To the design office,

We measure how well work exoskeletons fit people who squat and kneel all day. For our trials we need a passive knee exoskeleton: two spring-assisted legs on a belt, plus the marker plates and strap-on fixtures that let our cameras compare frame and limb. We expect to take 60 sets a year.

At 90 degrees of bend each knee should get at least 20 N m of help, and 27 N m at a stronger setting. Walking and stairs must stay free without the wearer doing anything, and he must be able to switch the help off by hand. He must also be able to sit on the locked legs, at three heights or more. The heaviest wearer is 102 kg: take 1,000 N on both legs together and 125 N m at each knee.

One set must fit hip joints 840 to 1,000 mm above the floor, hips 300 to 360 mm broad, and the wearer's own shoes, 85 to 115 mm wide. It must allow 115 degrees at the knee, 95 forward and 20 outward at the hip, and 35 each way at the ankle. Everything together should weigh no more than 7 kg. It is used indoors, on dusty and uneven workshop floors. Any electrics must run on the 3 V throw-away cells that we stock, for at least 20 shifts a cell.

The left leg carries two flat plates of 88.9 x 152.4 mm, each with four 19 mm marker spheres (M3 thread). The fixtures carry 15 mm spheres and touch only the left limb: thighs 130 to 200 mm wide, shins 85 to 110 mm. Please leave a place at each hip where a back module could latch on later.

We know that you have a general machine and sheet-metal shop with printers, and suppliers for castings, mouldings, extrusions, forgings, heat treatment, coatings, textiles and electronics.

The designer's answer:

**What one leg has to do**

Seated, each leg carries 500 N. With 125 N m at the knee, that load acts about 250 mm up the thigh. In a squat the leg must push; in walking, where a loaded knee bends about 20 degrees, it must do nothing. At 60 sets a year most leg pieces number 120, so nothing gets its own die or mould.

**Helping the squat without touching the stride**

1. *One frame outside each leg.* A second frame on the inside would meet the other leg. The frame follows the wearer through free joints at hip, knee and ankle, and ends in its own heel, so the seated load reaches the floor without passing through his shin.

2. *A gas spring along the thigh.* A torsion spring round the knee, giving 31 N m at 90 degrees from a start at 32, reaches 52 N m at 130. That needs 8 mm wire and nine 50 mm coils, over 70 mm from side to side. The gas spring (500 to 900 N over 70 mm) fits a housing 38 mm thick. At 90 degrees it is pressed in 43 mm and, by the gas law, gives about 685 N; on a 45 mm arm that is 31 N m.

3. *The spring's upper end rides free until it is wanted.* It is pinned in an acetal slider in the housing. With a pawl swung over the track, the slider is caught at 32 degrees (high) or 35 (low), beyond a loaded knee's bend in level walking. A 76 N/mm die spring then builds the force up over 6 mm (38 N preload + 456 N), so the knee feels no blow.

4. *A self-locking servo holds the pawl aside.* A holding solenoid of only 0.5 W uses 4 Wh in a shift, nearly all of a 4.5 Wh cell. The servo needs current only to move. The pawl's spring asks 1.8 N x 17 / 10.5 mm = 3 N at the start and an estimated 8 N at the end with friction; the servo is rated 10 N. An encoder on the knee and an inertial sensor on the board tell a squat from a step. A sensor in the shoe would need a lead across the ankle, the knee and a length slide.

5. *Two strengths from one spring.* A lever turns a small crank through 202 degrees and shifts the spring's lower pin from 40 to 50 mm off the knee axis. At 90 degrees low gives 618 N x 38 mm = 24 N m. It is switched on a straight leg, with the spring slack.

6. *Off by hand.* The red button slides 6 mm, holds the pawl aside mechanically and opens the switch that cuts the servo's supply.

**Turning the leg into a seat**

7. *Teeth, not friction.* A two-faced brake of 20 mm mean radius (friction 0.3) needs 10 kN of clamping for 125 N m. A thumb-set bolt on four ratchet teeth needs none, and stops the knee at 69, 89, 109 and 129 degrees. The bolt bears 19 mm from the axis: 125 / 0.019 = 6.6 kN, about 300 MPa on two 4 mm cheeks. Both bolt and teeth are hardened 42CrMo4.

8. *The knee pivot.* A hollow 14 mm axle is pressed into both cheeks and turns in bronze bushes 27 mm apart. Each takes half the bolt's force, and the seat's sideways offset brings the outer one to 5.3 kN: 56 MPa on 14 x 6.8 mm.

9. *Seat and shank.* The seat shell is 5 mm 7075 sheet: 500 N x 80 mm on the 56 mm left beside its window is 170 MPa. The shank's 18 x 10 mm 7075 bar sees 37 N m fore-and-aft where it leaves the tube at full length: 140 MPa through an index hole.

**One set for many bodies**

10. *Length.* Thigh and shank each slide 100 mm in 10 mm steps on an index plunger. The hip axis stands 824 to 1,024 mm above the floor.

11. *Width.* Two half belts are clamped to a slotted bridge and move 20 mm each. Inside the pads that leaves 290 to 370 mm.

12. *Foot.* The ankle flexes, toes out and rolls. Only webbing passes under the sole, since a rigid stirrup would be bent on uneven floor. Five holes in it set 82 to 122 mm between the side plates.

**Measuring frame and limb apart**

13. The marker plates are foam-taped to the left leg's housing and shank tube. The fixtures hang on the limb alone: four arched blocks each, joined by slotted bars and closed by two straps. Between the blocks the thigh fixture leaves 120 to 219 mm, the shin fixture 79 to 118 mm.

**Making**

- Housing halves: milled from 25 mm 6061 plate. Castings would need four patterns for 60 pieces each. Hard anodising lets the slider run dry.
- Yokes, slides, blocks, ankle pieces: milled aluminium, 7075 where pins and stops load thin sections.
- Belt, cuff, seat: laser-cut and rolled. Foot and marker plates: laser-cut flat.
- Cheeks: laser-cut 42CrMo4, ground to 4 mm, milled, hardened at teeth and horn.
- Axle and pins: turned; the main journals are ground.
- Fixtures: printed PLA, the blocks with 1.6 mm walls and 15% infill; brass inserts for threads. Shank guide: printed PA12.
- Bought: gas and die springs, servo, encoder, switch, CR123A cell and holder, plungers, bushes, catches, buckles, webbing, markers.

**Wiring**

All leads stay on the thigh, so none crosses a joint. Servo and switch leads lie in clips in the cover; the encoder's lies in a groove of the frame. Stall current is 1 A, behind a 1.1 A resettable fuse.

**Assembly and service**

1. Press pins, ball plungers and one knee bush into the cover, and the other bush into the frame; fit buttons, bolt, switch, pawl, servo and board.
2. Build the knee between its cheeks, with crank, gas spring and slider; add tube, bar and cuff.
3. Lay knee and hip slide into the cover and close it with the frame, which touches no sprung piece. Four screws hold it.
4. Fit encoder, cell and lid, then plunger, seat and pads.
5. Add ankle, foot, yoke and hip plates; screw both legs to the belt.
6. Tape on the plates; strap on the fixtures.

A cell is changed through a lid with two screws. A plug in the cover lets grease in at the knee.

**Check against the brief**

- 24 and 31 N m at 90 degrees: met. In the last degrees of bend the high setting falls to the low one's torque.
- Free walking and stairs: to be tested. The servo takes 3.5 / 25 = 0.14 s, or 14 degrees of a 100 deg/s squat. In a much faster drop the slider passes the pawl, and the leg gives no help until it is straightened. If wearers squat that fast, a faster servo must go in.
- Off by hand: met with the knee straighter than about 30 degrees. In a squat the loaded pawl can hold the button back until the wearer rises. Freed there, it would take his support away at once, so we ask the buyer: may "off" wait until he rises?
- Seat heights: met, four.
- 1,000 N seated, 125 N m a knee: to be tested. The seat's sideways offset also bends the shank sideways, on top of the stresses above; the sum for its bar and tube must be done before release.
- Hip height, hip breadth, shoe width: met.
- Joint angles: met, with 130 at the knee, 110 forward and 25 out at the hip, 40 each way at the ankle.
- 7 kg: missed. Solid, as they are drawn, the fixtures' blocks would weigh 0.65 kg and the whole set about 8 kg. With thin walls and infill the blocks weigh about 0.28 kg, which leaves about 7.6 kg. About 0.6 kg must still come off before release: mill more out of the housing halves and work out their strength anew. If that falls short, will the buyer take a heavier set?
- 3 V cells: met with a CR123A; we ask the buyer whether that is the cell he stocks. 20 shifts: 24 mAh at rest and 19 for 1,000 moves make 43 mAh a shift; 80% of 1.5 Ah lasts about 28, if the red button is off between shifts. To be tested.
- Plates (88.9 x 152.4 mm, four 19 mm spheres each), 15 mm fixture spheres, limb widths: met.
- Back module: a catch is fitted at each hip; its strength is to be tested when the load is known.
- Uneven floor: the foot rolls 15 degrees each way; standing and sitting on such a floor are to be tested.
- Dust: to be tested. The slot that the shank folds into is open, and hands must also stay clear of it in a deep squat. A folding guard that a finger can't press in must close it before release; folded, it may cost the lowest seat and some of the 15 degrees to spare at the knee.
- Shin fixture on the shortest shank: missed as drawn, with the left pad's lower flap bonded on. The flap would reach about 40 mm down over the fixture, and the shoe leaves no room to strap that lower. So the flap must hang on hook-and-loop tape, which isn't in the model yet, and be pulled off for measuring. The pad then ends 365 - 136 - 32 = 197 mm above the ankle axis, and the fixture at about 187.

Four needs in this list are still open in the model: its housing halves, though pocketed, are still too heavy, its slot has no guard, the left pad's flap doesn't come off, and in a squat the loaded pawl can still hold the red button back.

design.py (build123d, millimetres) builds the pieces and their assembly, and ends with product, the parts list, where each made piece names the folder of its shop programs. Its other words: bodies: what moves as one, the first standing still; joins: how the copies of a body hold; joints: a tree, each at 0 in the pose drawn; stops: copies that meet at the end of a range; loops: pins that close a linkage; followers: pushed along until they touch; springs: their two ends; cables: drawn only; order: each copy with the way it comes from, and how far; show: about six seconds of the product at work; stands: false if it is held, hung or bolted down; slings: cloth or cord fast to two bodies; carries: the load of its use; yearly: how many are made in a year; spec: the ratings, loads, sizes and flows of such a product; drives: what moves each axis. Part 1 of 5:

FILE: design.py
"""Passive knee exoskeleton: two spring-assisted legs on a belt, with the marker plates and fixtures that measure its fit.

Leg pieces are drawn as seen from the wearer's left: X to the back, Y up the limb, Z outboard on the left leg.
Fixture pieces: X from the bars toward the limb, Y across the limb, Z along it.
"""
import functools
from math import acos, asin, atan2, copysign, cos, degrees, dist, hypot, radians, sin, tan
from types import SimpleNamespace

from build123d import *


# ---------------------------------------------------------------- skeleton and pose
HIP_X, HIP_SPAN = -57, 380
HIP_DROP, THIGH = 28, 380  # hip axis to the cross pin, and to the knee
THIGH_MIN, THIGH_MAX, SHANK_MIN, SHANK_MAX, STEP = 370, 470, 365, 465, 10
OVERTRAVEL = 0.5  # of each length slide, from its first and its last index hole to the stop
ANKLE_DROP, ROLL_HEIGHT = 66, 23  # ankle axis to the roll pin, roll pin to the floor
SPLAY = 2.5
LEFT_THIGH_LEAN, LEFT_SHANK_LEAN, LEFT_SHANK, LEFT_TOE_OUT = 9, 16.5, 465, 36
RIGHT_THIGH_LEAN, RIGHT_SHANK_LEAN, RIGHT_SHANK, RIGHT_TOE_OUT = -6.5, 2.7, 445, 0
HIP_BACK, HIP_FORWARD, HIP_IN, HIP_OUT, KNEE_RANGE, ANKLE_RANGE, ROLL_RANGE = 30, 110, 10, 25, 130, 40, 15
PLAY = 0.1

# ---------------------------------------------------------------- pivots
PIVOT_D, PIVOT_FIT, PRESS_FIT, SPIGOT_D, PIVOT_HEAD_D, PIVOT_HEAD = 10, 0.05, 0.02, 7, 16, 2
BUSH_OD, BUSH_LENGTH, BUSH_FLANGE_D, BUSH_FLANGE = 12, 5, 18, 1  # stock bush 10 x 12 x 6
CROSS_D, CROSS_HEAD_D, CLIP_GROOVE_D, CLIP_T = 6, 10, 5, 0.7
SMALL_BUSH_OD, SMALL_BUSH_LENGTH, SMALL_FLANGE_D, SMALL_FLANGE = 8, 5, 12, 1  # stock bush 6 x 8 x 6
BUSH_RADIUS, BUSH_LEAD = 0.3, 0.5  # under a turned bush's flange, and the chamfer of its seat
HUB_R, HUB_T, STOP_R, HIP_STOP_D, ANKLE_STOP_D = 18, 12, 12.8, 7, 6
AXLE_D, AXLE_BORE, AXLE_HALF = 14, 9, 16.7  # the knee's axle is fast in both cheeks and turns in the side walls of the housing
KNEE_BUSH_OD, KNEE_BUSH_LENGTH, KNEE_FLANGE_D = 16, 6, 22
DOWEL_PRESS = 0.01  # the seat of an m6 stop pin or stud is reamed so much under its size, and the pin goes in with retaining compound
HUB_GAP = HUB_T + 2 * BUSH_FLANGE + 2 * PLAY
TONGUE_W = 14
FORK_GAP = TONGUE_W + 2 * SMALL_FLANGE + 2 * PLAY
LEAD = 0.3
PITCH = {3: 0.5, 4: 0.7, 5: 0.8}
CLEAR = {3: 3.4, 4: 4.5, 5: 5.5}
COUNTERBORE = 7.5  # for ISO 4762 M4
WASHER_T, LARGE_WASHER_T, CLINCH_HOLE = {4: 0.8, 5: 1}, 1.2, 6.4
WAVE_GAP = 0.5

# ---------------------------------------------------------------- hip
HIP_PLATE_R, HIP_PLATE_T, HIP_PLATE_TOP, HIP_BOSS_D = 19, 6, 104, 15
BELT_SCREW_YS = (66, 94)
TAB_AT, TAB_SIZE, TAB_T, TAB_SCREW_Y = (-8, 27), (24, 9), 1.5, 33
BELT_H, BELT_T, BELT_PAD_H, BELT_PAD_T = 44, 4, 86, 8
BELT_FRONT, BELT_BACK, BELT_FRONT_R, BELT_BACK_R, BELT_NOSE = -110, 140, 88, 95, 28
WIDTH_TRAVEL, BELT_END, BRIDGE_SCREW_YS, DEPTH_HOLES = 20, 22, (32, 57), (-15, 0, 15)  # each side's settings of width and depth
BELT_HALF = HIP_SPAN / 2 - HUB_GAP / 2 - HIP_PLATE_T
HIP_ROOT, SLIDE_T, SLIDE_X, SLIDE_LENGTH, SLIDE_STOP_UP = 7, 12, 3, 244 - OVERTRAVEL, 8 - 2 * OVERTRAVEL
SIDE_STOP_R, SIDE_STOP_D, EAR_R, EAR_T, EAR_STEP, EAR_ROUND = 15, 5, 19.6, 20, 5, 3  # the hip's sideways stop
SIDE_STOP_BOSS = [(-SLIDE_T / 2, -6, 6), (-9, -10, 4), (-9, -20, 4), (-SLIDE_T / 2, -24, 6)]  # leaves 4.5 mm beside the stop pin

# ---------------------------------------------------------------- thigh housing (origin on the knee axis)
HALF_T, ROOM, RIM_R, HOUSING_TOP = 19, 15, 4, 284
HOUSING_BACK = [(-25, -19, 17), (14, -19, 10), (41, 15, 12), (50, 90, 100), (60, 170, 150), (64, 255, 80), (69, 314, 6), (13, 314, 6), (13, HOUSING_TOP, 4)]
HOUSING_FRONT = [(-40, HOUSING_TOP, 5.5), (-42, 150, 60), (-25, 85, 80)]
LATCH_X0, LATCH_X1, LATCH_Y, LATCH_H, LATCH_SCREW_DY, POST_T = -30, -14, 304, 38, 13, 8
LATCH_POST = [(LATCH_X1, HOUSING_TOP, 4), (LATCH_X1, 323, 5), (LATCH_X0, 323, 5), (LATCH_X0, HOUSING_TOP, 4)]
CORNER = 3.2
BOLT_X0, BOLT_X1, BOLT_TIP, BOLT_TOP, BOLT_STEM_Y, BOLT_STEM, NOSE_ROOM = -17, -9, 22.8, 69, 48, 10, 10.9
BOLT_BAY_TOP, BACK_WALL_END, FLEX_STOP_X, ASSIST_PAD_Y = 81, 108, 2, 257
TEETH_ROOM = [(BOLT_X0 - PLAY, 16.4, 1), (-23.4, 9.6, 20), (-23.4, -2, 0.5), (-45, -2)]  # the front wall shuts the ratchet teeth in
BAY_WALL_X, BOARD_BAY_X = 0.8, -26.5
FLEX_STOP = [  # guides the bolt, and walls its bay off from the slot that the shank folds into; at full bend the cheeks lie flat on it
    (BOLT_X1 + PLAY, 30.5, 1), (-6.5, 30.5, 1), (FLEX_STOP_X, 38.3, 1), (FLEX_STOP_X, 52, 4), (3, 55, 4), (3, BOLT_BAY_TOP + 1), (BOLT_X1, BOLT_BAY_TOP + 1), (BOLT_X1, BOLT_BAY_TOP),
    (BAY_WALL_X, BOLT_BAY_TOP, CORNER), (BAY_WALL_X, 44, CORNER), (BOLT_X1 + PLAY, 44, 1)]
SPRING_ROOM = [  # the chamber, with its screw bosses and the two ribs that guide the hip slide
    (4, -45, 0), (75, -45, 0), (75, BACK_WALL_END, 0), (50, BACK_WALL_END, 1), (57.5, 183, CORNER), (40.5, 183, 4), (40.5, 207, 3.5),
    (47.5, 207, CORNER), (47.5, 234, CORNER), (39, 234, 4), (39, ASSIST_PAD_Y, CORNER), (10, ASSIST_PAD_Y, 3), (10, 268, CORNER),
    (-36, 268, CORNER), (-37, 222, CORNER), (13, 222, 1), (13, 208, 1), (-37, 208, CORNER), (-38, 157, CORNER), (BOARD_BAY_X, 157, 4),
    (BOARD_BAY_X, 143, 4), (-36, 143, CORNER), (-21, 85, CORNER), (-5, 85, CORNER), (-5, 98, 4), (7, 98, 4), (7, 85, 3), (3, BOLT_BAY_TOP, CORNER), (3, 22, CORNER),
    (13, 22, 12), (24, 4, 12), (20, -13, 8), (4, -26, 0)]
TOP_ROOM = [(49, 284, 4), (62, 284, CORNER), (64.5, 310, CORNER), (16.8, 310, CORNER)]
THICK_WALLED = [  # the knee's fork with the lock's bay, and the bay of the assist button: here the side walls guide the buttons
    [(-45, -45), (30, -45), (30, BOLT_BAY_TOP), (BOLT_X0 - PLAY, BOLT_BAY_TOP, CORNER), *TEETH_ROOM],
    [(4, 240), (39, 240), (39, 250, 5), (60, 250, CORNER), (60.5, 270, CORNER), (49, 270, 4), *TOP_ROOM, (16.8, 268, 3), (4, 268)]]
LIGHTENING = [  # shallow pockets in the side walls
    [(BOARD_BAY_X, 124, 5), (-7, 124, 4), (-7, 100, 5), (9, 100, 2), (9, 56, 7), (40, 56, 7), (45, 113, 7), (33, 113, 4), (33, 145, 5), (13, 145, 4), (13, 208, 5),
     (-35, 208, 5), (-36, 159, 4), (BOARD_BAY_X, 159, 5)],
    [(-35, 224, 5), (8, 224, 5), (8, 266, 5), (-34, 266, 5)], [(16.8, 270, CORNER), (49, 270, CORNER), *TOP_ROOM]]
LIGHTENING_FLOOR = 17.2
LEVER_WAY = (36.5, -50, 90, 21)  # radius, start, sweep and width of the relief that the torque lever swings in
PAWL_SEAT = [(30, 231), (59.5, 231, CORNER), (59.5, 262), (30, 262)]
SLIDER_RAIL = [(13, 150, 1.5), (20, 150), (20, 261), (10, 261), (10, 222, CORNER), (5, 222), (5, 208), (13, 208, CORNER)]  # takes the pawl's side thrust on the slider
COVER_SEAM, SEAM_W, COVER_FLUTE, SEAM_DEPTH = [(-36, 272), (61, 272)], 1, ((-5, 16), (-5, 40), 8), 0.4
HOUSING_SCREWS, HOUSING_SCREW_SINK = [(46, 195), (-31, 150), (1, 92), (-3.8, 39.5)], 4.5
HOUSING_DOWELS, DOWEL_DEPTH, DOWEL_SLIP, PRY_NOTCHES = [(-21, 55), (-18, 276)], 7, 0.05, [(-25.5, 70), (-41, 273)]
SEAT_Y, SEAT_SCREW_DY, SEAT_SCREW_XS = 246, 31, (-31, 56)
SEAT_SCREWS = [(x, SEAT_Y + k * SEAT_SCREW_DY) for x in SEAT_SCREW_XS for k in (-1, 1)]
SHORT_SEAT_SCREW = SEAT_SCREWS[2]  # ends in the frame, short of the servo's rod; the others go through into the cover
LONG_SEAT_SCREWS = [at for at in SEAT_SCREWS if at != SHORT_SEAT_SCREW]
GREASE_AT, GREASE_D, PIN_FLOOR, SLOT_FLOOR = (25, 47), 4, 16.5, NOSE_ROOM - 0.5

# ---------------------------------------------------------------- assist spring, pawl and seat lock
TRACK_X, EYE_Y, SLIDER_W, SLIDER_BELOW, GROOVE_FLOOR = 27, 176.5, 20, 6, 16.5
GROOVE_ENDS, FORK_ROOT_R = (147, 291), 1
GAS_LENGTH, GAS_STROKE = 200, 70  # the slider meets the pawl at 32 degrees of bend (high) or 35 (low), more than a loaded knee bends in level walking
GAS_ROD_D, GAS_TUBE_D, GAS_TUBE_LENGTH, GAS_ROD_LENGTH, GAS_NECK, GAS_EYE_D, GAS_EYE_T, GAS_PIN_D = 8, 19, 100, 89, 15, 14, 5, 6
BUFFER_D, BUFFER_ROD_D, BUFFER_FREE, BUFFER_FITTED, BUFFER_TRAVEL = 16, 8, 25, 24.5, 6  # ISO 10243 die spring: it builds up the gas spring's 500 N over 8 degrees (high) or 10 (low)
PISTON_TOP, EYE_PIN_LENGTH = 9.5, 28
CAP_T, CAP_LIP, CAP_INSET, CAP_SCREW_AT, CAP_SINK = 6, 3, 0.4, (-2, 11), (6, 3.2)
PAWL_AT, PAWL_HUB_R, PAWL_T, PAWL_R, PAWL_SWING, PAWL_PIN_D = (44, 241), 5.5, 10, 28, 19.5, 6
PAWL_NOSE, PAWL_ARM, PAWL_TAIL, PAWL_WEB = (-13.5, -6.5), (13.5, -5), 22, 4  # from the pivot: both sides of the nose, the end of the trip arm, the top of the tail
COIL_OD, COIL_WIRE, COIL_FITTED, COIL_FREE, COIL_TURNS, COIL_HOLE, COIL_WAY, PAWL_COIL_AT = 4.7, 0.4, 16, 24, 15, 5, 5.6, (35.5, 224)  # 1.8 N as fitted
BUTTON_TRAVEL, BUTTON_TONGUE, BUTTON_SCREW_X, BUTTON_THREAD = 6, 6, 3.5, 8
DETENT_W, DETENT_T, DETENT_HOLE, STUD_EAR, STUD_D, STUD_LENGTH = 8, 3, 3.2, 7, 3, 14  # each detent holds about 13 N
LOCK_BALL_AT, LOCK_STUD_AT, ASSIST_BALL_AT, ASSIST_STUD_AT, ASSIST_PLATE = (11.5, 0), (6, 9.5), (-3, -8.5), (0, -4.3), (-7.5, 7.5, -12, 4, 3.5)  # from the middle of each button's tongue
BUTTON_PLUNGER = SimpleNamespace(d=6, length=7, ball=5, stroke=1.5)
BOLT_SLACK = 4.8  # less than the button's travel: the bolt can ride over a tooth, but the button can't latch on a bolt that sticks
ASSIST_AT, ASSIST_TONGUE_X, ASSIST_T = (54, 264), -2, 4.5
ASSIST_WEDGE = [(8, -6, 2), (8, 6, 2), (-41, 2, 1.5), (-41, -2, 1.5)]
LOCK_AT, LOCK_TONGUE_Y, LOCK_D, LOCK_T = (-3.5, 55), 3, 20, 4.2

# ---------------------------------------------------------------- stance control
# Each knee module has a cell and a microcomputer, which tells a squat from a stride or a stair by an inertial sensor on its board and an encoder on the knee axis.
# A linear servo holds the pawl aside, so the knee swings free; it draws back for a squat, the pawl drops in, and bending loads the spring.
TRIP_X, TRIP_PIN_D, TRIP_STROKE, TRIP_GAP, TRIP_END_R, TRIP_WAY = 54.5, 3, 3.5, 0.6, 1.6, 3.4
SERVO_SIZE, SERVO_Y, SERVO_PLAY = (8, 24, 20), 198, 0.2
SERVO_FORCE, SERVO_STALL, SERVO_SPEED, SERVO_AMPS, SERVO_STALL_AMPS = 10, 20, 25, 0.5, 1
STOP_SWITCH_SIZE, STOP_SWITCH_Y, STOP_PLUNGER_D, STOP_PRESSED, CHANNEL_FLOOR, CHANNEL_END = (8.3, 6.5, 5.3), 247, 2, 1, 12, 178  # its contact closes after 0.5 mm
BOARD_AT, BOARD_SIZE, BOARD_T, BOARD_R, BOARD_Z, BOARD_SCREW_LENGTH, SPRING_WASHER = (-15.5, 154), (20, 96), 1.6, 2, 7, 8, (5.5, 0.7)
BOARD_SCREW_YS, BOARD_HOLE, POST_D, PEG_X, PEG_D, PEG_H, PEG_HOLE = (-44, -16, 44), 3.2, 7, 6, 2, 1.5, 2.5  # from the board's middle
CELL_D, CELL_LENGTH, CELL_VOLTS, CELL_Y, CELL_LIFT, HOLDER_SIZE, HOLDER_CLIP = 17, 34.5, 3, 14, 10, (20, 41.3, 16), (12, 3.5)  # CR123A (IEC CR17345) in a Bulgin BX0123 holder
HOLDER_PIN_PITCH, HOLDER_PIN, HOLDER_PIN_HOLE, CONTACT_W, CONTACT_T, CONTACT_ROOT, CONTACT_PRESS = 37.8, (1.5, 2.6), 1.6, 6, 0.3, 2, 0.6
PLUG_PITCH, SOCKET_ENDS, SOCKET_W, SOCKET_H, SOCKET_WALL, PLUG_DEPTH, PLUG_HEAD, PLUG_GRIP = 2, 3.9, 4.5, 6, 0.6, 4.8, 2, 0.02  # JST PH, with a friction lock
SOCKETS = {"Encoder": (4, -22.5), "Servo": (5, -28.5), "Switch": (2, -34.5)}  # poles, and the place along the board
HATCH, HATCH_R, LID_RIM, LID_END, LID_T, LID_POST_Z = (-24.5, 3, 121, 189), 4, 1.5, 10, 0.8, 12
ENCODER_D, ENCODER_T, ENCODER_PILOT, ENCODER_SINK = 12, 1.5, (8, 1), 0.8
MAGNET_D, MAGNET_T, MAGNET_SINK, MAGNET_HOLDER_LENGTH, GLUE_GAP = 6, 2.5, 0.5, 8, 0.1
WIRE_D, WIRE_PITCH, WIRE_GROOVE, WIRE_GROOVE_W, WIRE_GROOVE_DEPTH = 1.6, 1.8, [(0, 0), (-10, 30), (-10, 123)], 2, 2.6
WIRE_LEDGE_R, WIRE_LEDGE_DEPTH, WIRE_DIP = 11, 1, 10  # over the knee bush the groove is shallow, so the floor of its seat stays shut; beyond, the wire dips in
LEAD_CLIP, LEAD_CLIP_WAY, LEAD_CLIPS = (10, 10, 4.5), (6.5, 2.5), [(47, 160, ROOM, 0), (12, 130, LIGHTENING_FLOOR, -90)]  # x, y, the floor under it, and its turn

# ---------------------------------------------------------------- knee head and shank (origin on the knee axis)
CHEEK_T, CHEEK_GAP, CHEEK_HUB_R, HORN_R = 4, 11.6, 16.5, 22.5  # the cheeks are ground to thickness
CHEEK_Z = CHEEK_GAP / 2 + CHEEK_T
LOCK_ANGLES, TOOTH_TIP_Y, TOOTH_ROOT_Y = (69, 89, 109, 129), 21, 16.1
CHEEK_POINT = (-6.5, 28)  # backs the last tooth, as it stands on that tooth's lock
KNEE_STOP_R, KNEE_STOP_ANGLE, KNEE_STOP_D = 19.5, 190, 5  # stops the straight knee only
CHEEK_LOBE, CHEEK_FLAT = [(19, -55, 4), (32, -51, 5)], [(FLEX_STOP_X, 52, 6), (FLEX_STOP_X, 37, 2.2)]  # the flat as it stands at full bend
CHEEK_FRONT_X = -14.5
SWITCH_AT, SLOT_SLOPE, SLOT_OFFSET, CRANK_R, LINK_LENGTH, PAST_CENTRE = (-1, -36), -21, 3.5, 7, 21, 15
CRANK_HUB_R, CRANK_EYE_R, CRANK_PIN_D, CRANK_PIN_SEAT, SWITCH_SHAFT_D = 4, 5.5, 7, 6, 5  # for 1.25 kN of spring thrust
CRANK_STOP_D, CRANK_STOP_ANGLE = 5, -75
CRANK_PLUNGER, CRANK_CATCH = SimpleNamespace(d=4, length=5, ball=3, stroke=0.8), 0.4  # how high a ball stands behind the edge of the crank's web
LINK_W, LINK_T, LINK_HALF, LINK_FORK, LINK_SHOULDER = 10.6, 3.6, 5, 6.8, 11.3
LEVER_SIZE, LEVER_T, LEVER_PIN_D = (17, 8), 4.5, 2
CHEEK_SCREW_AT, KNEE_DOWEL_YS, TAIL_WINDOW = (-4, -55.5), (-72, -115), ((0, -86), (0, -92), 14)
TUBE_W, TUBE_T, TUBE_WALL, TUBE_TOP, TUBE_END = 30, 25, 2.5, -62, -325
TAIL_HALF, TAIL_END = TUBE_W / 2 - TUBE_WALL - 2 * PLAY, -152
BAR_W, BAR_T, BAR_FLUTE, BAR_STOP_DOWN, BAR_TICKS = 18, 10, (4, 0.8), 5, (18, 28)
BAR_LENGTH = SHANK_MIN - OVERTRAVEL + TAIL_END
SHANK_PLUNGER_Y, GUIDE_LIP = -277, 2
COLLAR_H, COLLAR_WALL, COLLAR_BACK, COLLAR_PLAY = 16, 2.3, 25, 0.2
GUIDE_TOP = TAIL_END - (SHANK_MAX - SHANK_MIN) - 2 * OVERTRAVEL - BAR_STOP_DOWN - 2
PLUNGER_THREAD, PLUNGER_PIN_D, PLUNGER_STROKE, INDEX_D = 10, 5, 5, 5.1  # index plunger M10 x 1
THIGH_PLUNGER_REACH, SHANK_PLUNGER_REACH = SLIDE_X - TONGUE_W / 2 - 1 - LATCH_X0, COLLAR_BACK - BAR_W / 2 - 1

# ---------------------------------------------------------------- ankle and foot
BARREL_R, ANKLE_STEP_Y, ANKLE_STEP_R, ROLL_ROOT = 10, -13, 6, 13.5
ANKLE_Z = -(BAR_T + HUB_GAP) / 2
BARREL_Z = BARREL_R - HUB_T / 2
SWIVEL_Y, SWIVEL_BUSH_LENGTH, SWIVEL_WINDOW, SWIVEL_HEAD_D, SWIVEL_RECESS_D, SWIVEL_GROOVE_D, SWIVEL_CLIP_T = -40, 14, (26, 7), 13, 13.5, 7, 0.9  # lets the foot turn out
LUG_REACH, LUG_HALF, LUG_SCREW_DY = 19, 10, 5.5
HEEL_PAD_SIZE, HEEL_PAD_R, HEEL_PAD_T, HEEL_POCKET, HEEL_RIM, HEEL_T = (36, 20), 3, 5, 2, 2, 8
ANKLE_STOP_DEPTH, ANKLE_SLOT_DEPTH = 8, 10  # both blind, so the stop pin is captive
BRACKET_T, BRACKET_INSIDE, BRACKET_BASE_W, BRACKET_H, BRACKET_EARS, BRACKET_EAR_Y = 3, 92, 38, 42, (-38, 27), 26
SOLE_STRAP_W, SOLE_STRAP_X, SOLE_STRAP_R, SOLE_LAP, SOLE_SLOT = 20, -4, 8, 20, (7.3, 10.5)
SHOE_WIDTHS, SOLE_SCREW_H, STRAP_PLATE_FOOT = (82, 92, 102, 112, 122), 22, 12  # between the two plates: the sole strap has a hole for each
INSTEP_RIVET, RIVET_HOLE, INSTEP_W, INSTEP_ARCS = (-30, 11), 4.2, 25, [(40, -50), (10, -40)]
HEEL_RIVET, HEEL_STRAP_W, HEEL_TILT, HEEL_REACH, HEEL_STRAP_R = (19, 11), 20, -58, 38, 36

# ---------------------------------------------------------------- cuff, seat and straps
CUFF_H, CUFF_T, CUFF_R, CUFF_WRAP, CUFF_X0, CUFF_X1, CUFF_SCREW_DY = 36, 5, 62, 150, 14, -12, 10
# How each leg is fitted: the heights of cuff and keeper, how far the pad's flap turns out with the shin and stands off it, and the lie of the instep strap.
LEFT_FIT = SimpleNamespace(cuff=-136, keeper=-90, flap_turn=17, flare=2, instep_tilt=50, instep_rise=62)
RIGHT_FIT = SimpleNamespace(cuff=-116, keeper=-80, flap_turn=0, flare=35, instep_tilt=37, instep_rise=86)
CATCH_SCREW_DY = 7
KNEE_PAD_T, KNEE_PAD_WRAP, KNEE_PAD_HALF, KNEE_PAD_WING, KNEE_PAD_CORNER = 10, 168, 32, 30, 7
FLAP_T, FLAP_WRAP, FLAP_LAP, FLAP_HORN, FLAP_POINT, FLAP_TAPER = 12, 134, 8, 22, 52, 56
SEAT_T, SEAT_H, SEAT_R, SEAT_WRAP, SEAT_X0, SEAT_X1 = 5, 80, 83, 140, -39, 72  # the inner end rises 28 mm, and hooks the seated thigh
SEAT_PAD_T, SEAT_PAD_WRAP, SEAT_PAD_EDGE, SEAT_PAD_MIDDLE, SEAT_PAD_FROM = 10, SEAT_WRAP, 48, 80, 2
SHEET_CORNER = 6
WEB_T, RED_W, KNEE_STRAP_W, KNEE_STRAP_SLOPE, CALF_BACK = 1.3, 25, 36, 17, 74
STRAP_HEM = 10  # a riveted end is doubled, so far to each side of the rivet
BUCKLE_T, BUCKLE_RAIL, BUCKLE_HEAD, RUNG_R, RUNG_WRAP = 7.5, 3, 7, 1.5, 45
WEAVE_ANGLE, WEAVE_RUN = 35, 5  # of webbing between the bars of a slide

# ---------------------------------------------------------------- marker plates and fixtures
PLATE_W, PLATE_H, PLATE_T, TAPE_T, TAPE_SIZE = 88.9, 152.4, 1.5, 2, (24, 40)
THIGH_PLATE_AT, THIGH_PLATE_TURN, SHANK_PLATE_AT = (10, 169), -1, (-5, -190)
PLATE_HOLE_X, PLATE_HOLE_D = 31.75, 4.5
THIGH_MARKERS = [(-PLATE_HOLE_X, 66), (PLATE_HOLE_X, 66), (0, 0), (0, -70)]
THIGH_SPARE = [(k * PLATE_HOLE_X, y) for k in (-1, 1) for y in (0, -57, -70)] + [(0, 70)]
SHANK_MARKERS = [(0, 70), (0, 4), (-PLATE_HOLE_X + 4, 2), (0, -68)]
SHANK_SPARE = [(k * PLATE_HOLE_X, y) for k in (-1, 1) for y in (69, -62)] + [(PLATE_HOLE_X, -2)]
TAPE_Y, BIG_MARKER, SMALL_MARKER, MARKER_FOOT = 35, 19, 15, 1
BLOCK_T, BLOCK_WALL, BLOCK_PITCH, BLOCK_SCREW_X, STRAP_SLOT, PRINT_T = 38.1, 12.7, 114.3, 12.7, 30, 6.35
WIDTH_BAR_W, LENGTH_BAR_W, SCREW_PAIR = 31.75, 22, 15.9
INSERT_D, INSERT_LENGTH, INSERT_DEPTH = 5.6, 8, 9.5  # the hole for an M4 heat-set insert with a 6.3 mm knurl
GRID_PLATE_W, GRID_PITCH, GRID_ROW, GRID_HOLE, GRID_SKIN = 48, 19.05, 12.7, 3.6, 1.2
TUCK_ANGLE, TAIL_FLARE, TAIL_LEAN = 25, 10, 40  # where a red strap's tail is tucked in on its rear corner, and how its end hangs
THIGH_FIXTURE = SimpleNamespace(
    depth=54, reach=76.2, arch=63.5, foot_bar=8, slot=4, hole=47.6, width=176, narrow=153, wide=253, bar=203.2, inset=9.5,
    bar_markers=(29, 77), side_markers=(0,), grid_markers=[(2, 0), (5, 0), (2, 2), (4, 2)],
    tips=(-8, 0), backs=(177, 151), slopes=(-11, 0), corners=(68, 46), tails=(0, 28), buckle_run=0, pose=Pos(-68, 22, 511) * Rot(-15, -22, -1))
SHIN_FIXTURE = SimpleNamespace(
    depth=50.8, reach=50.8, arch=38.1, foot_bar=12.7, slot=13, hole=22.2, width=114, narrow=104, wide=144, bar=130, inset=1,
    bar_markers=(54, 54), side_markers=(13, -22), grid_markers=[(1, 0), (5, 0), (3.5, 1), (2, 2)],
    tips=(0, 0), backs=(112, 102), slopes=(-13, -13), corners=(37, 37), tails=(45, 0), buckle_run=2, pose=Pos(55, -14, 181) * Rot(-6.5, -5.5, 17))

# ---------------------------------------------------------------- the wearer: (along the limb, front, back, inner side, outer side)
LEFT_THIGH_FORM = [(-92, -22, 42, -125, -62), (-75, -46, 70, -156, -34), (-40, -56, 84, -174, -30), (20, -66, 88, -190, -40), (80, -73, 92, -194, -38),
                   (140, -79, 100, -190, -26), (200, -83, 118, -186, -23), (260, -80, 138, -184, -24), (330, -64, 138, -182, -23), (385, -36, 120, -172, -28)]
RIGHT_THIGH_FORM = [(-92, -22, 42, -105, -48), (-75, -46, 66, -128, -26), (-40, -58, 76, -138, -22), (20, -66, 80, -144, -22), (80, -72, 88, -152, -22),
                    (140, -84, 100, -164, -22), (200, -90, 118, -186, -23), *LEFT_THIGH_FORM[7:]]
LEFT_SHIN_FORM = [(-468, -84, 22, -118, -24), (-440, -88, 28, -122, -22), (-390, -76, 44, -124, -22), (-330, -62, 54, -128, -21), (-280, -52, 68, -134, -21),
                  (-225, -46, 77, -137, -21), (-165, -49, 78, -135, -22), (-110, -57, 73, -133, -23), (-70, -48, 62, -124, -30)]
RIGHT_SHIN_FORM = [(-482, -58, 54, -130, -28), (-455, -68, 55, -132, -24), (-420, -68, 58, -130, -22), (-375, -76, 67, -128, -21), (-320, -56, 74, -130, -21), (-280, -46, 80, -134, -21),
                   (-225, -42, 84, -136, -21), (-165, -42, 78, -130, -23), (-110, -55, 73, -132, -23), LEFT_SHIN_FORM[-1]]
SHOE_TOE = [(-222, 26, 8, 22), (-212, 58, 2, 33), (-188, 84, 0, 41), (-145, 96, 0, 47)]  # along, width, sole, top
LEFT_SHOE_FORM = [*SHOE_TOE, (-100, 92, 0, 64), (-55, 86, 0, 92), (-10, 84, 0, 96), (24, 78, 0, 92), (45, 54, 4, 82), (52, 24, 14, 62)]
RIGHT_SHOE_FORM = [*SHOE_TOE, (-110, 93, 0, 63), (-80, 89, 0, 98), (-50, 86, 0, 94), (-10, 84, 0, 76), (24, 78, 0, 72), (45, 54, 4, 70), (52, 24, 14, 62)]
HEM_FRONT = [(-100, 60), (-15, -45), (-100, -45)]  # from the ankle: a trouser leg rides up on the instep
PELVIS_FORM = [(-30, -20, 128, 135), (0, -42, 142, 160), (40, -74, 138, 168), (85, -100, 128, 170), (135, -100, 118, 162)]  # height, front, back, half width


# ================================================================ drawing helpers
def polar(r, angle, centre=(0, 0)):
    return centre[0] + r * cos(radians(angle)), centre[1] + r * sin(radians(angle))


def turned(point, angle):
    return polar(hypot(*point[:2]), degrees(atan2(point[1], point[0])) + angle)


def outline(corners):
    """A face through corners (x, y, radius)."""
    points, ends = [Vector(c[0], c[1]) for c in corners], []
    for k, corner in enumerate(corners):
        here, r = points[k], corner[2] if len(corner) > 2 else 0
        a, b = (points[k - 1] - here).normalized(), (points[(k + 1) % len(points)] - here).normalized()
        half = radians(a.get_angle(b)) / 2
        ends.append((here + a * (r / tan(half)), here + (a + b).normalized() * (r / sin(half) - r), here + b * (r / tan(half))) if r else (here, None, here))
    edges = []
    for (start, middle, end), following in zip(ends, ends[1:] + ends[:1]):
        if middle is not None:
            edges.append(Edge.make_three_point_arc(start, middle, end))
        if (following[0] - end).length > 1e-6:
            edges.append(Edge.make_line(end, following[0]))
    face = Face(Wire(edges))
    return face if face.normal_at().Z > 0 else -face


def oblong(x0, x1, y0, y1, r=0):
    return outline([(x0, y0, r), (x1, y0, r), (x1, y1, r), (x0, y1, r)])


def strip(start, heading, moves, thickness):
    """The section of bent sheet or webbing. moves: a length, or (radius, angle) along its right-hand face; the thickness lies to the left."""
    here, right, left = Vector(*start), [], []
    across = lambda angle: Vector(*polar(thickness, angle + 90))
    first = (here, here + across(heading))
    for move in moves:
        if isinstance(move, tuple):
            r, angle = move
            side = 90 if angle > 0 else -90
            centre = polar(r, heading + side, (here.X, here.Y))
            spots = [(Vector(*polar(r, heading - side + angle * k, centre)), heading + angle * k) for k in (0, 0.5, 1)]
            right.append(Edge.make_three_point_arc(*(p for p, _ in spots)))
            left.append(Edge.make_three_point_arc(*(p + across(h) for p, h in spots)))
            here, heading = spots[-1]
        else:
            there = here + Vector(*polar(move, heading))
            right.append(Edge.make_line(here, there))
            left.append(Edge.make_line(here + across(heading), there + across(heading)))
            here = there
    face = Face(Wire([Edge.make_line(*first), *right, Edge.make_line(here, here + across(heading)), *left]))
    return face if face.normal_at().Z > 0 else -face


def hoop(centre, inner, thickness, start, end):
    """The section of a curved strip between two angles."""
    return strip(polar(inner + thickness, start, centre), start + 90, [(inner + thickness, end - start)], thickness)


def layer(face, z0, z1, mode=Mode.ADD, plane=Plane.XY):
    """Extrudes a section between two heights above its plane."""
    extrude(plane.offset(z0).location * face, amount=z1 - z0, dir=plane.z_dir, mode=mode)


SIDE_VIEW = Plane(origin=(0, 0, 0), x_dir=(0, 0, 1), z_dir=(-1, 0, 0))  # sections in (Z, Y)
TOP_VIEW = Plane.XZ  # sections in (X, Z); heights count down the limb
UP, DOWN, ON_BASE = (0, 0, 1), (0, 0, -1), (Align.CENTER, Align.CENTER, Align.MIN)


def drill(at, d, depth, way=DOWN, lead=0.0):
    with Locations(Plane(origin=at, z_dir=way)):
        Cylinder(d / 2, depth, align=ON_BASE, mode=Mode.SUBTRACT)
        if lead:
            Cone(d / 2 + lead, d / 2, lead, align=ON_BASE, mode=Mode.SUBTRACT)


def seat(at, d, depth, way=DOWN, lead=LEAD):
    """A reamed through bore with a lead-in at both ends."""
    drill(at, d, depth, way, lead)
    drill(Vector(at) + Vector(way) * depth, d, lead, -Vector(way), lead)


def tap(at, size, depth, way=DOWN):
    """A blind thread, and its core hole beyond it."""
    drill(at, size, depth, way)
    drill(at, size - PITCH[size], depth + 1.6 * PITCH[size], way)


def lathe(*profile):
    """A round piece from its half section (radius, z)."""
    with BuildPart() as part:
        with BuildSketch(Plane.XZ):
            Polygon(*profile, align=None)
        revolve(axis=Axis.Z)
    return part.part


def handed(shape):
    with BuildPart() as part:
        add(shape.mirror(Plane.XY))
    return part.part


def arc_slot(r, start, sweep, width):
    with BuildSketch() as sketch:
        with BuildLine(mode=Mode.PRIVATE) as path:
            CenterArc((0, 0), r, start, sweep)
        SlotArc(path.edges()[0], width)
    return sketch.sketch.face()


def slot(a, b, width):
    with BuildSketch() as sketch:
        SlotCenterPoint(((a[0] + b[0]) / 2, (a[1] + b[1]) / 2), b, width)
    face = sketch.sketch.face()
    return face if face.normal_at().Z > 0 else -face


# ================================================================ worked-out places
def along_slot(along):
    """A place on the middle line of the cheek's slot."""
    x, y = turned((along, SLOT_OFFSET), SLOT_SLOPE)
    return SWITCH_AT[0] + x, SWITCH_AT[1] + y


def pin_reach(crank):
    """How far along the slot the spring pin stands at this angle of the crank."""
    x, y = polar(CRANK_R, crank - SLOT_SLOPE)
    return x + (LINK_LENGTH ** 2 - (SLOT_OFFSET - y) ** 2) ** 0.5


# The loaded spring pushes the pin toward the crank: that holds the crank folded at low, and on its stop past dead centre at high.
LOW_ANGLE = SLOT_SLOPE + 180 + degrees(asin(SLOT_OFFSET / (LINK_LENGTH - CRANK_R)))
HIGH_ANGLE = SLOT_SLOPE + degrees(asin(SLOT_OFFSET / (LINK_LENGTH + CRANK_R))) - PAST_CENTRE
THROW = round(LOW_ANGLE - HIGH_ANGLE, 2)
CRANK_PIN_AT = polar(CRANK_R, LOW_ANGLE, SWITCH_AT)
CRANK_STOP_AT = polar(CRANK_EYE_R + CRANK_STOP_D / 2, HIGH_ANGLE + CRANK_STOP_ANGLE, polar(CRANK_R, HIGH_ANGLE, SWITCH_AT))
CRANK_Z = CHEEK_GAP / 2 - 2 * PLAY
CRANK_BALL_Z = CRANK_CATCH - CRANK_Z - CRANK_PLUNGER.ball / 2
CRANK_BALL_LAG = 2 * degrees(asin((CRANK_EYE_R + (CRANK_CATCH * (CRANK_PLUNGER.ball - CRANK_CATCH)) ** 0.5) / (2 * CRANK_R)))  # each ball presses the crank on to its stop
CRANK_BALLS = [polar(CRANK_R, angle, SWITCH_AT) for angle in (LOW_ANGLE - CRANK_BALL_LAG, HIGH_ANGLE + CRANK_BALL_LAG)]
LOW_AT, HIGH_AT = along_slot(pin_reach(LOW_ANGLE)), along_slot(pin_reach(HIGH_ANGLE))
SLOT_ENDS = along_slot(pin_reach(LOW_ANGLE) - 0.5), along_slot(pin_reach(HIGH_ANGLE + PAST_CENTRE) + 0.3)
GAS_USED = GAS_LENGTH - dist((TRACK_X, EYE_Y + BUFFER_TRAVEL), turned(HIGH_AT, KNEE_RANGE))
CAP_Y, SLIDER_HALF = PISTON_TOP + BUFFER_FITTED, GROOVE_FLOOR - 2 * PLAY


def slider_rise(pin, bend):
    """How far the slider stands above its seat on the pawl while the gas spring is fully out."""
    x, y = turned(pin, bend)
    return y + (GAS_LENGTH ** 2 - (x - TRACK_X) ** 2) ** 0.5 - EYE_Y


KNEE_STOP_AT = polar(KNEE_STOP_R, KNEE_STOP_ANGLE)
BOLT_X = (BOLT_X0 + BOLT_X1) / 2
TRIP_TIP_Y, STOP_SWITCH_Z = PAWL_AT[1] + PAWL_ARM[1] - TRIP_GAP, CHANNEL_FLOOR - STOP_SWITCH_SIZE[2] / 2
BOARD_SCREWS = [(BOARD_AT[0], BOARD_AT[1] + y) for y in BOARD_SCREW_YS]
LID_SCREWS = [(BOARD_AT[0], HATCH[2] - LID_END / 2), (BOARD_AT[0], HATCH[3] + LID_END / 2)]
PAWL_Z, BUTTON_Z, DETENT_Z = PAWL_T / 2 + 2 * PLAY, HALF_T + PLAY, NOSE_ROOM - PLAY
BALL_Z = DETENT_Z + (BUTTON_PLUNGER.ball ** 2 - DETENT_HOLE ** 2) ** 0.5 / 2
ASSIST = SimpleNamespace(at=(ASSIST_AT[0] + ASSIST_TONGUE_X, ASSIST_AT[1]), turn=0, ball=ASSIST_BALL_AT, stud=ASSIST_STUD_AT)
LOCK = SimpleNamespace(at=(LOCK_AT[0], LOCK_AT[1] + LOCK_TONGUE_Y), turn=90, ball=LOCK_BALL_AT, stud=LOCK_STUD_AT)
BUTTONS = (ASSIST, LOCK)


def by_button(button, along, across=0):
    """A place measured from the middle of a button's tongue; the button slides against along."""
    (x, y), (dx, dy) = button.at, turned((along, across), button.turn)
    return x + dx, y + dy


ASSIST_STUD, LOCK_STUD = (by_button(button, *button.stud) for button in BUTTONS)
BOLT_COIL_Y = LOCK_STUD[1] - STUD_D / 2 - COIL_FITTED
GROOVE_WAY = Vector(*WIRE_GROOVE[1]).normalized()
DEEP_GROOVE = [tuple(GROOVE_WAY * WIRE_LEDGE_R)[:2], *WIRE_GROOVE[1:]]
LATCH_X = (LATCH_X0 + LATCH_X1) / 2
LATCH_SCREWS = [(LATCH_X, LATCH_Y + k * LATCH_SCREW_DY) for k in (-1, 1)]
CUFF_SCREW_YS = sorted({y + k * CUFF_SCREW_DY for y in (LEFT_FIT.cuff, RIGHT_FIT.cuff) for k in (-1, 1)})  # three holes give the cuff its two heights
THIGH_HOLES = [LATCH_Y - (length - HIP_DROP) for length in range(THIGH_MIN, THIGH_MAX + 1, STEP)]
SHANK_HOLES = [SHANK_PLUNGER_Y + length for length in range(SHANK_MIN, SHANK_MAX + 1, STEP)]


# ================================================================ thigh
def case_outline(size, play=0.0):
    """Of the servo or the stop switch, or of its bed."""
    x, y = size[0] / 2 + play, size[1] / 2 + play
    return oblong(-x, x, -y, y, TRIP_END_R)


def lid_outline(play=0.0):
    x0, x1, y0, y1 = HATCH
    return oblong(x0 - LID_RIM - play, x1 + LID_RIM + play, y0 - LID_END - play, y1 + LID_END + play, HATCH_R + play)


def housing_half(rim):
    """One half of the thigh housing, open side on Z = 0."""
    with BuildPart() as half:
        layer(outline(rim), 0, HALF_T)
        fillet(half.faces().sort_by(Axis.Z)[-1].edges(), RIM_R)
        layer(outline(SPRING_ROOM), 0, ROOM, Mode.SUBTRACT)
        for room in THICK_WALLED:
            layer(outline(room), 0, NOSE_ROOM, Mode.SUBTRACT)
        for pocket in LIGHTENING:
            layer(outline(pocket), 0, LIGHTENING_FLOOR, Mode.SUBTRACT)
        layer(arc_slot(*LEVER_WAY), ROOM, GROOVE_FLOOR, Mode.SUBTRACT)
        layer(outline(FLEX_STOP), 0, NOSE_ROOM)
        layer(outline(SLIDER_RAIL), NOSE_ROOM, ROOM)
        drill((0, 0, NOSE_ROOM), KNEE_BUSH_OD, KNEE_BUSH_LENGTH + PLAY, UP, BUSH_LEAD)
        # seat of the pawl, groove of the slider, guides of the hip slide
        layer(outline(PAWL_SEAT), 0, PAWL_Z, Mode.SUBTRACT)
        groove = SLIDER_W / 2 + 2 * PLAY
        layer(oblong(TRACK_X - groove, TRACK_X + groove, *GROOVE_ENDS, CORNER), 0, GROOVE_FLOOR, Mode.SUBTRACT)
        guide = TONGUE_W / 2 + PLAY
        layer(oblong(SLIDE_X - guide, SLIDE_X + guide, 200, HOUSING_TOP + 3), 0, SLIDE_T / 2 + PLAY, Mode.SUBTRACT)
        # nest of the pawl's spring, relieved at its blind end
        (x, y), way = PAWL_COIL_AT, COIL_WAY / 2
        end = x + COIL_FITTED
        layer(oblong(x, end, y - way, y + way), 0, way, Mode.SUBTRACT)
        layer(slot((end - 1.6, y - way), (end - 1.6, y + way), 3.2), 0, way, Mode.SUBTRACT)
        # bed that shuts the servo in, and the way of its rod
        layer(Pos(TRIP_X, SERVO_Y) * case_outline(SERVO_SIZE, SERVO_PLAY), 0, SERVO_SIZE[2] / 2 + SERVO_PLAY, Mode.SUBTRACT)
        layer(slot((TRIP_X, SERVO_Y), (TRIP_X, PAWL_AT[1]), TRIP_WAY), 0, TRIP_WAY / 2 + SERVO_PLAY, Mode.SUBTRACT)
    return half.part


def pin_holes(play):
    """For the pawl's pin and the knee stop, which are pressed into the cover and slip into the frame."""
    for at, d, z in ((PAWL_AT, PAWL_PIN_D, PAWL_Z), (KNEE_STOP_AT, KNEE_STOP_D, NOSE_ROOM)):
        drill((*at, z), d + play, PIN_FLOOR - z, UP, LEAD)

@functools.cache
def make_left_thigh_cover():
    with BuildPart() as cover:
        add(housing_half(HOUSING_BACK + HOUSING_FRONT))
        for groove in (slot(*COVER_SEAM, SEAM_W), slot(*COVER_FLUTE)):
            layer(groove, HALF_T - SEAM_DEPTH, HALF_T, Mode.SUBTRACT)
        pin_holes(0)
        for at in HOUSING_DOWELS:
            drill((*at, 0), 4, DOWEL_DEPTH, UP, LEAD)
        for button in BUTTONS:
            layer(slot(by_button(button, BUTTON_SCREW_X), by_button(button, -BUTTON_SCREW_X - BUTTON_TRAVEL), BUTTON_TONGUE + PLAY), NOSE_ROOM, HALF_T, Mode.SUBTRACT)
            drill((*by_button(button, *button.ball), NOSE_ROOM), BUTTON_PLUNGER.d, BUTTON_PLUNGER.length, UP, LEAD)
        drill((*GREASE_AT, HALF_T), GREASE_D, HALF_T - ROOM)
        for at in HOUSING_SCREWS:
            tap((*at, 0), 4, 12, UP)
        for at in LONG_SEAT_SCREWS:
            tap((*at, 0), 5, 13, UP)
        # bed of the stop switch; its lead lies in a channel under the servo
        layer(Pos(TRIP_X, STOP_SWITCH_Y) * case_outline(STOP_SWITCH_SIZE, PLAY), 0, CHANNEL_FLOOR, Mode.SUBTRACT)
        layer(slot((TRIP_X, CHANNEL_END), (TRIP_X, STOP_SWITCH_Y), TRIP_WAY), 0, CHANNEL_FLOOR, Mode.SUBTRACT)
        # three posts carry the board, and a peg on each end post locates it
        with Locations((*BOARD_SCREWS[1], BOARD_Z)):
            Cylinder(POST_D / 2, LIGHTENING_FLOOR - BOARD_Z, align=ON_BASE)
        for x, y in BOARD_SCREWS[::2]:
            layer(slot((x, y), (x + PEG_X - PEG_D, y), POST_D), BOARD_Z, LIGHTENING_FLOOR)
            with Locations((x + PEG_X, y, BOARD_Z - PEG_H)):
                Cylinder(PEG_D / 2, PEG_H, align=ON_BASE)
        for at in BOARD_SCREWS:
            tap((*at, BOARD_Z), 3, 7.5, UP)
    return cover.part


def make_right_thigh_cover():
    return handed(make_left_thigh_cover())


@functools.cache
def make_right_thigh_frame():
    with BuildPart() as frame:
        add(housing_half(HOUSING_BACK + LATCH_POST + HOUSING_FRONT))
        layer(oblong(-45, 0, HOUSING_TOP, 330), 0, HALF_T - POST_T, Mode.SUBTRACT)
        # hatch over the cell and the plugs, with a recess and two tapped posts for its lid
        with Locations(*[(*at, LID_POST_Z) for at in LID_SCREWS]):
            Cylinder(POST_D / 2, LIGHTENING_FLOOR - LID_POST_Z, align=ON_BASE)
        layer(oblong(*HATCH, HATCH_R), ROOM, HALF_T, Mode.SUBTRACT)
        layer(lid_outline(2 * PLAY), HALF_T - LID_T, HALF_T, Mode.SUBTRACT)
        for at in LID_SCREWS:
            drill((*at, HALF_T), 3, HALF_T - LID_POST_Z)
        # seat of the knee encoder, and the groove that leads its wire under the lid
        drill((0, 0, HALF_T), ENCODER_D + 4 * PLAY, ENCODER_SINK)
        drill((0, 0, HALF_T), ENCODER_PILOT[0] + GLUE_GAP, HALF_T - NOSE_ROOM)
        layer(slot(WIRE_GROOVE[0], DEEP_GROOVE[0], WIRE_GROOVE_W), HALF_T - WIRE_LEDGE_DEPTH, HALF_T, Mode.SUBTRACT)
        for ends in zip(DEEP_GROOVE, DEEP_GROOVE[1:]):
            layer(slot(*ends, WIRE_GROOVE_W), HALF_T - WIRE_GROOVE_DEPTH, HALF_T, Mode.SUBTRACT)
        for at in HOUSING_SCREWS:
            drill((*at, HALF_T), CLEAR[4], HALF_T)
            drill((*at, HALF_T), COUNTERBORE, HOUSING_SCREW_SINK)
        for at in LONG_SEAT_SCREWS:
            drill((*at, HALF_T), CLEAR[5], HALF_T)
        tap((*SHORT_SEAT_SCREW, HALF_T), 5, 12.5)
        for at in LATCH_SCREWS:
            drill((*at, HALF_T), 4, POST_T)
        pin_holes(PLAY)
        # a hole and a slot locate the frame on the cover's two dowels; the notches take a blade to open it
        near, (x, y) = HOUSING_DOWELS
        drill((*near, 0), 4 + DOWEL_SLIP, DOWEL_DEPTH, UP, LEAD)
        layer(slot((x, y - 1), (x, y + 1), 4 + DOWEL_SLIP), 0, DOWEL_DEPTH, Mode.SUBTRACT)
        for x, y in PRY_NOTCHES:
            layer(slot((x - 5, y), (x, y), 8), 0, 1.5, Mode.SUBTRACT)
    return frame.part


def make_left_thigh_frame():
    return handed(make_right_thigh_frame())


LATCH_SINK = 2.5


def make_latch_block():
    with BuildPart() as block:
        layer(oblong(LATCH_X0 - LATCH_X, LATCH_X1 - LATCH_X, -LATCH_H / 2, LATCH_H / 2, 4), POST_T - HALF_T, HALF_T)
        drill((LATCH_X0 - LATCH_X, 0, 0), PLUNGER_THREAD, LATCH_X1 - LATCH_X0, (1, 0, 0))
        for k in (-1, 1):
            drill((0, k * LATCH_SCREW_DY, HALF_T), CLEAR[4], 2 * HALF_T - POST_T)
            drill((0, k * LATCH_SCREW_DY, HALF_T), COUNTERBORE, LATCH_SINK)
    return block.part


def make_slider():  # acetal, so it runs dry in the hard-anodised grooves; it takes side loads only
    half, (x, z) = SLIDER_W / 2, CAP_SCREW_AT
    with BuildPart() as slider:
        layer(oblong(-half, half, -SLIDER_BELOW, CAP_Y), -SLIDER_HALF, SLIDER_HALF)
        layer(oblong(-half, CAP_LIP - half, CAP_Y, CAP_Y + CAP_T - 1.5), -SLIDER_HALF, SLIDER_HALF)
        drill((0, -SLIDER_BELOW, 0), BUFFER_D + 2 * PLAY, SLIDER_BELOW + CAP_Y + CAP_T, (0, 1, 0))
        layer(slot((0, PLAY), (0, BUFFER_TRAVEL + 0.5), GAS_PIN_D + 2 * PLAY), -SLIDER_HALF, SLIDER_HALF, Mode.SUBTRACT)
        for k in (-1, 1):
            tap((x, CAP_Y, k * z), 3, 10.5, (0, -1, 0))
    return slider.part


def make_slider_cap():  # hardened; it passes the spring's thrust to the pawl, and stands clear of the grooves
    (x, z), half = CAP_SCREW_AT, SLIDER_HALF - CAP_INSET
    with BuildPart() as cap:
        with BuildSketch(Plane.XY.offset(-half)):
            add(oblong(CAP_LIP - SLIDER_W / 2, SLIDER_W / 2 - CAP_INSET, CAP_Y, CAP_Y + CAP_T, 0.5))
            with Locations((PAWL_AT[0] - TRACK_X, PAWL_AT[1] - EYE_Y)):  # the pawl's seat is an arc about its pivot, so the load can't push it out
                Circle(PAWL_R + PLAY, mode=Mode.SUBTRACT)
        extrude(amount=2 * half)
        for k in (-1, 1):
            drill((x, CAP_Y + CAP_T, k * z), CLEAR[3], CAP_T, (0, -1, 0))
            drill((x, CAP_Y + CAP_T, k * z), *CAP_SINK, (0, -1, 0))
    return cap.part


STEM_R, STEM_TOP, PISTON_FORK = BUFFER_ROD_D / 2 - PLAY, CAP_Y - BUFFER_TRAVEL, (GAS_EYE_T + 0.4, GAS_EYE_D / 2 + 0.5)
PISTON_PROFILE = [(BUFFER_D / 2 - 0.5, -SLIDER_BELOW), (BUFFER_D / 2, 0.5 - SLIDER_BELOW), (BUFFER_D / 2, PISTON_TOP - 0.5), (BUFFER_D / 2 - 0.5, PISTON_TOP),
                  (STEM_R, PISTON_TOP), (STEM_R, STEM_TOP - 0.5), (STEM_R - 0.5, STEM_TOP)]


def make_buffer_piston():  # holds the gas spring's eye; its stem guides the buffer spring, and lands on the cap as the gas spring starts to give
    wide, root = PISTON_FORK
    with BuildPart() as piston:
        add(lathe((0, -SLIDER_BELOW), *PISTON_PROFILE, (0, STEM_TOP)))
        layer(oblong(-wide / 2, wide / 2, -2 * SLIDER_BELOW, root, FORK_ROOT_R), -BUFFER_D, BUFFER_D, Mode.SUBTRACT, Plane.XZ)
        drill((BUFFER_D / 2, 0, 0), GAS_PIN_D - DOWEL_PRESS, BUFFER_D, (-1, 0, 0))
    return piston.part


def make_pawl():  # its spring sits in a blind hole; its tail lies on the assist button's stud, and its arm over the servo's rod
    (front, back), (end, under), tail = PAWL_NOSE, PAWL_ARM, ASSIST_STUD[0] - STUD_D / 2 - PAWL_AT[0]
    with BuildPart() as pawl:
        with BuildSketch(Plane.XY.offset(-PAWL_T / 2)) as side:
            add(outline([(front - 1.7, -PAWL_R - 2), (back - 0.8, -PAWL_R - 2), (0, under, CORNER), (end, under, 1.5), (end, under + PAWL_WEB, 1.5), (tail, PAWL_WEB, 4), (tail, PAWL_TAIL, 1.5),
                         (tail - PAWL_WEB, PAWL_TAIL, 1.5), (-PAWL_HUB_R, 1, 30)]))
            Circle(PAWL_R, mode=Mode.INTERSECT)
            fillet(side.vertices().sort_by(Axis.Y)[:2], 1)
        extrude(amount=PAWL_T)
        drill((0, 0, PAWL_T / 2), PAWL_PIN_D + 0.2, PAWL_T)
        drill(Vector(*PAWL_COIL_AT) - Vector(*PAWL_AT), COIL_WAY, COIL_FITTED, (1, 0, 0))
    return pawl.part


def make_control_board():  # the chips face the cover, cell and plugs the hatch; turned over about its length it serves the right leg
    with BuildPart() as board:
        with BuildSketch():
            RectangleRounded(*BOARD_SIZE, BOARD_R)
            with Locations(*[(0, y) for y in BOARD_SCREW_YS]):
                Circle(BOARD_HOLE / 2, mode=Mode.SUBTRACT)
            with Locations(*[(k * PEG_X, y) for k in (-1, 1) for y in BOARD_SCREW_YS[::2]]):
                Circle(PEG_HOLE / 2, mode=Mode.SUBTRACT)
            with Locations(*[(0, CELL_Y + k * HOLDER_PIN_PITCH / 2) for k in (-1, 1)]):
                Circle(HOLDER_PIN_HOLE / 2, mode=Mode.SUBTRACT)
        extrude(amount=BOARD_T)
    return board.part


def make_battery_lid():  # flush in the frame, toward the wearer's thigh
    with BuildPart() as lid:
        layer(lid_outline(), 0, LID_T)
        for at in LID_SCREWS:
            drill((*at, LID_T), CLEAR[3], LID_T)
    return lid.part


MAGNET_HOLDER_R = (AXLE_BORE - GLUE_GAP) / 2
MAGNET_HOLDER_PROFILE = [(MAGNET_HOLDER_R - 0.5, -MAGNET_HOLDER_LENGTH), (MAGNET_HOLDER_R, 0.5 - MAGNET_HOLDER_LENGTH), (MAGNET_HOLDER_R, -LEAD), (MAGNET_HOLDER_R - LEAD, 0)]


def make_magnet_holder():  # bonded flush in the knee axle's inner end; it keeps the encoder's magnet off the steel
    with BuildPart() as holder:
        add(lathe((0, -MAGNET_HOLDER_LENGTH), *MAGNET_HOLDER_PROFILE, (0, 0)))
        drill((0, 0, 0), MAGNET_D + GLUE_GAP, MAGNET_T + MAGNET_SINK)
    return holder.part


def make_lock_bolt():  # the lock button's stud goes through its slot, and shuts the spring into its bore
    half, stem, slack = NOSE_ROOM - 2 * PLAY, BOLT_STEM / 2, [(BOLT_X, LOCK_STUD[1] - y) for y in (2 * PLAY, BOLT_SLACK - 2 * PLAY)]
    flank = [(half, BOLT_TIP, 0), (half, BOLT_STEM_Y, 1), (stem, BOLT_STEM_Y, CORNER), (stem, BOLT_TOP, 1)]
    with BuildPart() as bolt:
        layer(outline(flank + [(-z, y, r) for z, y, r in reversed(flank)]), -BOLT_X1, -BOLT_X0, plane=SIDE_VIEW)
        fillet(bolt.faces().sort_by(Axis.Y)[0].edges().filter_by(Axis.Z), 1)
        layer(slot(*slack, STUD_D + 4 * PLAY), -stem, stem, Mode.SUBTRACT)
        drill((BOLT_X, BOLT_TOP, 0), COIL_HOLE, BOLT_TOP - BOLT_COIL_Y, (0, -1, 0))
    return bolt.part


def button_tongue(a, b):
    layer(slot(a, b, BUTTON_TONGUE), DETENT_Z - BUTTON_Z, 0)
    for at in (a, b):
        tap((*at, DETENT_Z - BUTTON_Z), 3, BUTTON_THREAD, UP)


def make_assist_button():
    with BuildPart() as button:
        layer(outline(ASSIST_WEDGE), 0, ASSIST_T)
        fillet(button.faces().sort_by(Axis.Z)[-1].edges(), 1)
        button_tongue((ASSIST_TONGUE_X - BUTTON_SCREW_X, 0), (ASSIST_TONGUE_X + BUTTON_SCREW_X, 0))
    return button.part


def make_lock_button():
    with BuildPart() as button:
        Cylinder(LOCK_D / 2, LOCK_T, align=ON_BASE)
        fillet(button.faces().sort_by(Axis.Z)[-1].edges(), 2)
        button_tongue((0, LOCK_TONGUE_Y - BUTTON_SCREW_X), (0, LOCK_TONGUE_Y + BUTTON_SCREW_X))
    return button.part


def detent_holes(button):
    """For the two screws, the ball's two places and the stud."""
    x, y = button.ball
    return [((k * BUTTON_SCREW_X, 0), CLEAR[3]) for k in (-1, 1)] + [((x + moved, y), DETENT_HOLE) for moved in (0, BUTTON_TRAVEL)] + [(button.stud, STUD_D - DOWEL_PRESS)]


def make_detent_plate():  # screwed under the lock button's tongue; its hardened end takes the plunger's ball, its soft ear the stud
    with BuildPart() as plate:
        with BuildSketch() as face:
            add(slot((-BUTTON_SCREW_X, 0), (LOCK.ball[0] + BUTTON_TRAVEL, 0), DETENT_W))
            add(slot((LOCK.stud[0], 0), LOCK.stud, STUD_EAR))
            fillet([v for v in face.vertices() if abs(v.Y - DETENT_W / 2) < 0.01 and abs(v.X - LOCK.stud[0]) < DETENT_W], 2)
        extrude(amount=DETENT_T)
        for at, d in detent_holes(LOCK):
            drill((*at, DETENT_T), d, DETENT_T)
    return plate.part


def make_assist_plate():  # the assist button's detent plate, behind the slider's track
    with BuildPart() as plate:
        layer(oblong(*ASSIST_PLATE), 0, DETENT_T)
        for at, d in detent_holes(ASSIST):
            drill((*at, DETENT_T), d, DETENT_T)
    return plate.part


def make_return_spring():
    return make_ring(COIL_OD - 2 * COIL_WIRE, COIL_OD, COIL_FITTED)


def make_gas_spring_tube():
    with BuildPart() as tube:
        Cylinder(GAS_EYE_D / 2, GAS_EYE_T)
        layer(oblong(-4, 4, -GAS_NECK, 0), -GAS_EYE_T / 2, GAS_EYE_T / 2)
        with Locations(Plane(origin=(0, -GAS_NECK, 0), z_dir=(0, -1, 0))):
            Cylinder(GAS_TUBE_D / 2, GAS_TUBE_LENGTH, align=ON_BASE)
        fillet([e for e in tube.edges().filter_by(GeomType.CIRCLE) if abs(e.radius - GAS_TUBE_D / 2) < 0.01], 2)
        drill((0, -GAS_NECK - GAS_TUBE_LENGTH, 0), GAS_ROD_D + PLAY, GAS_TUBE_LENGTH - 4, (0, 1, 0))
        drill((0, 0, GAS_EYE_T / 2), GAS_PIN_D + PLAY, GAS_EYE_T)
    return tube.part


def make_gas_spring_rod():
    with BuildPart() as rod:
        Cylinder(GAS_EYE_D / 2, GAS_EYE_T)
        layer(oblong(-4, 4, 0, GAS_NECK), -GAS_EYE_T / 2, GAS_EYE_T / 2)
        with Locations(Plane(origin=(0, GAS_NECK, 0), z_dir=(0, 1, 0))):
            Cylinder(GAS_ROD_D / 2, GAS_ROD_LENGTH, align=ON_BASE)
        drill((0, 0, GAS_EYE_T / 2), GAS_PIN_D + PLAY, GAS_EYE_T)
    return rod.part
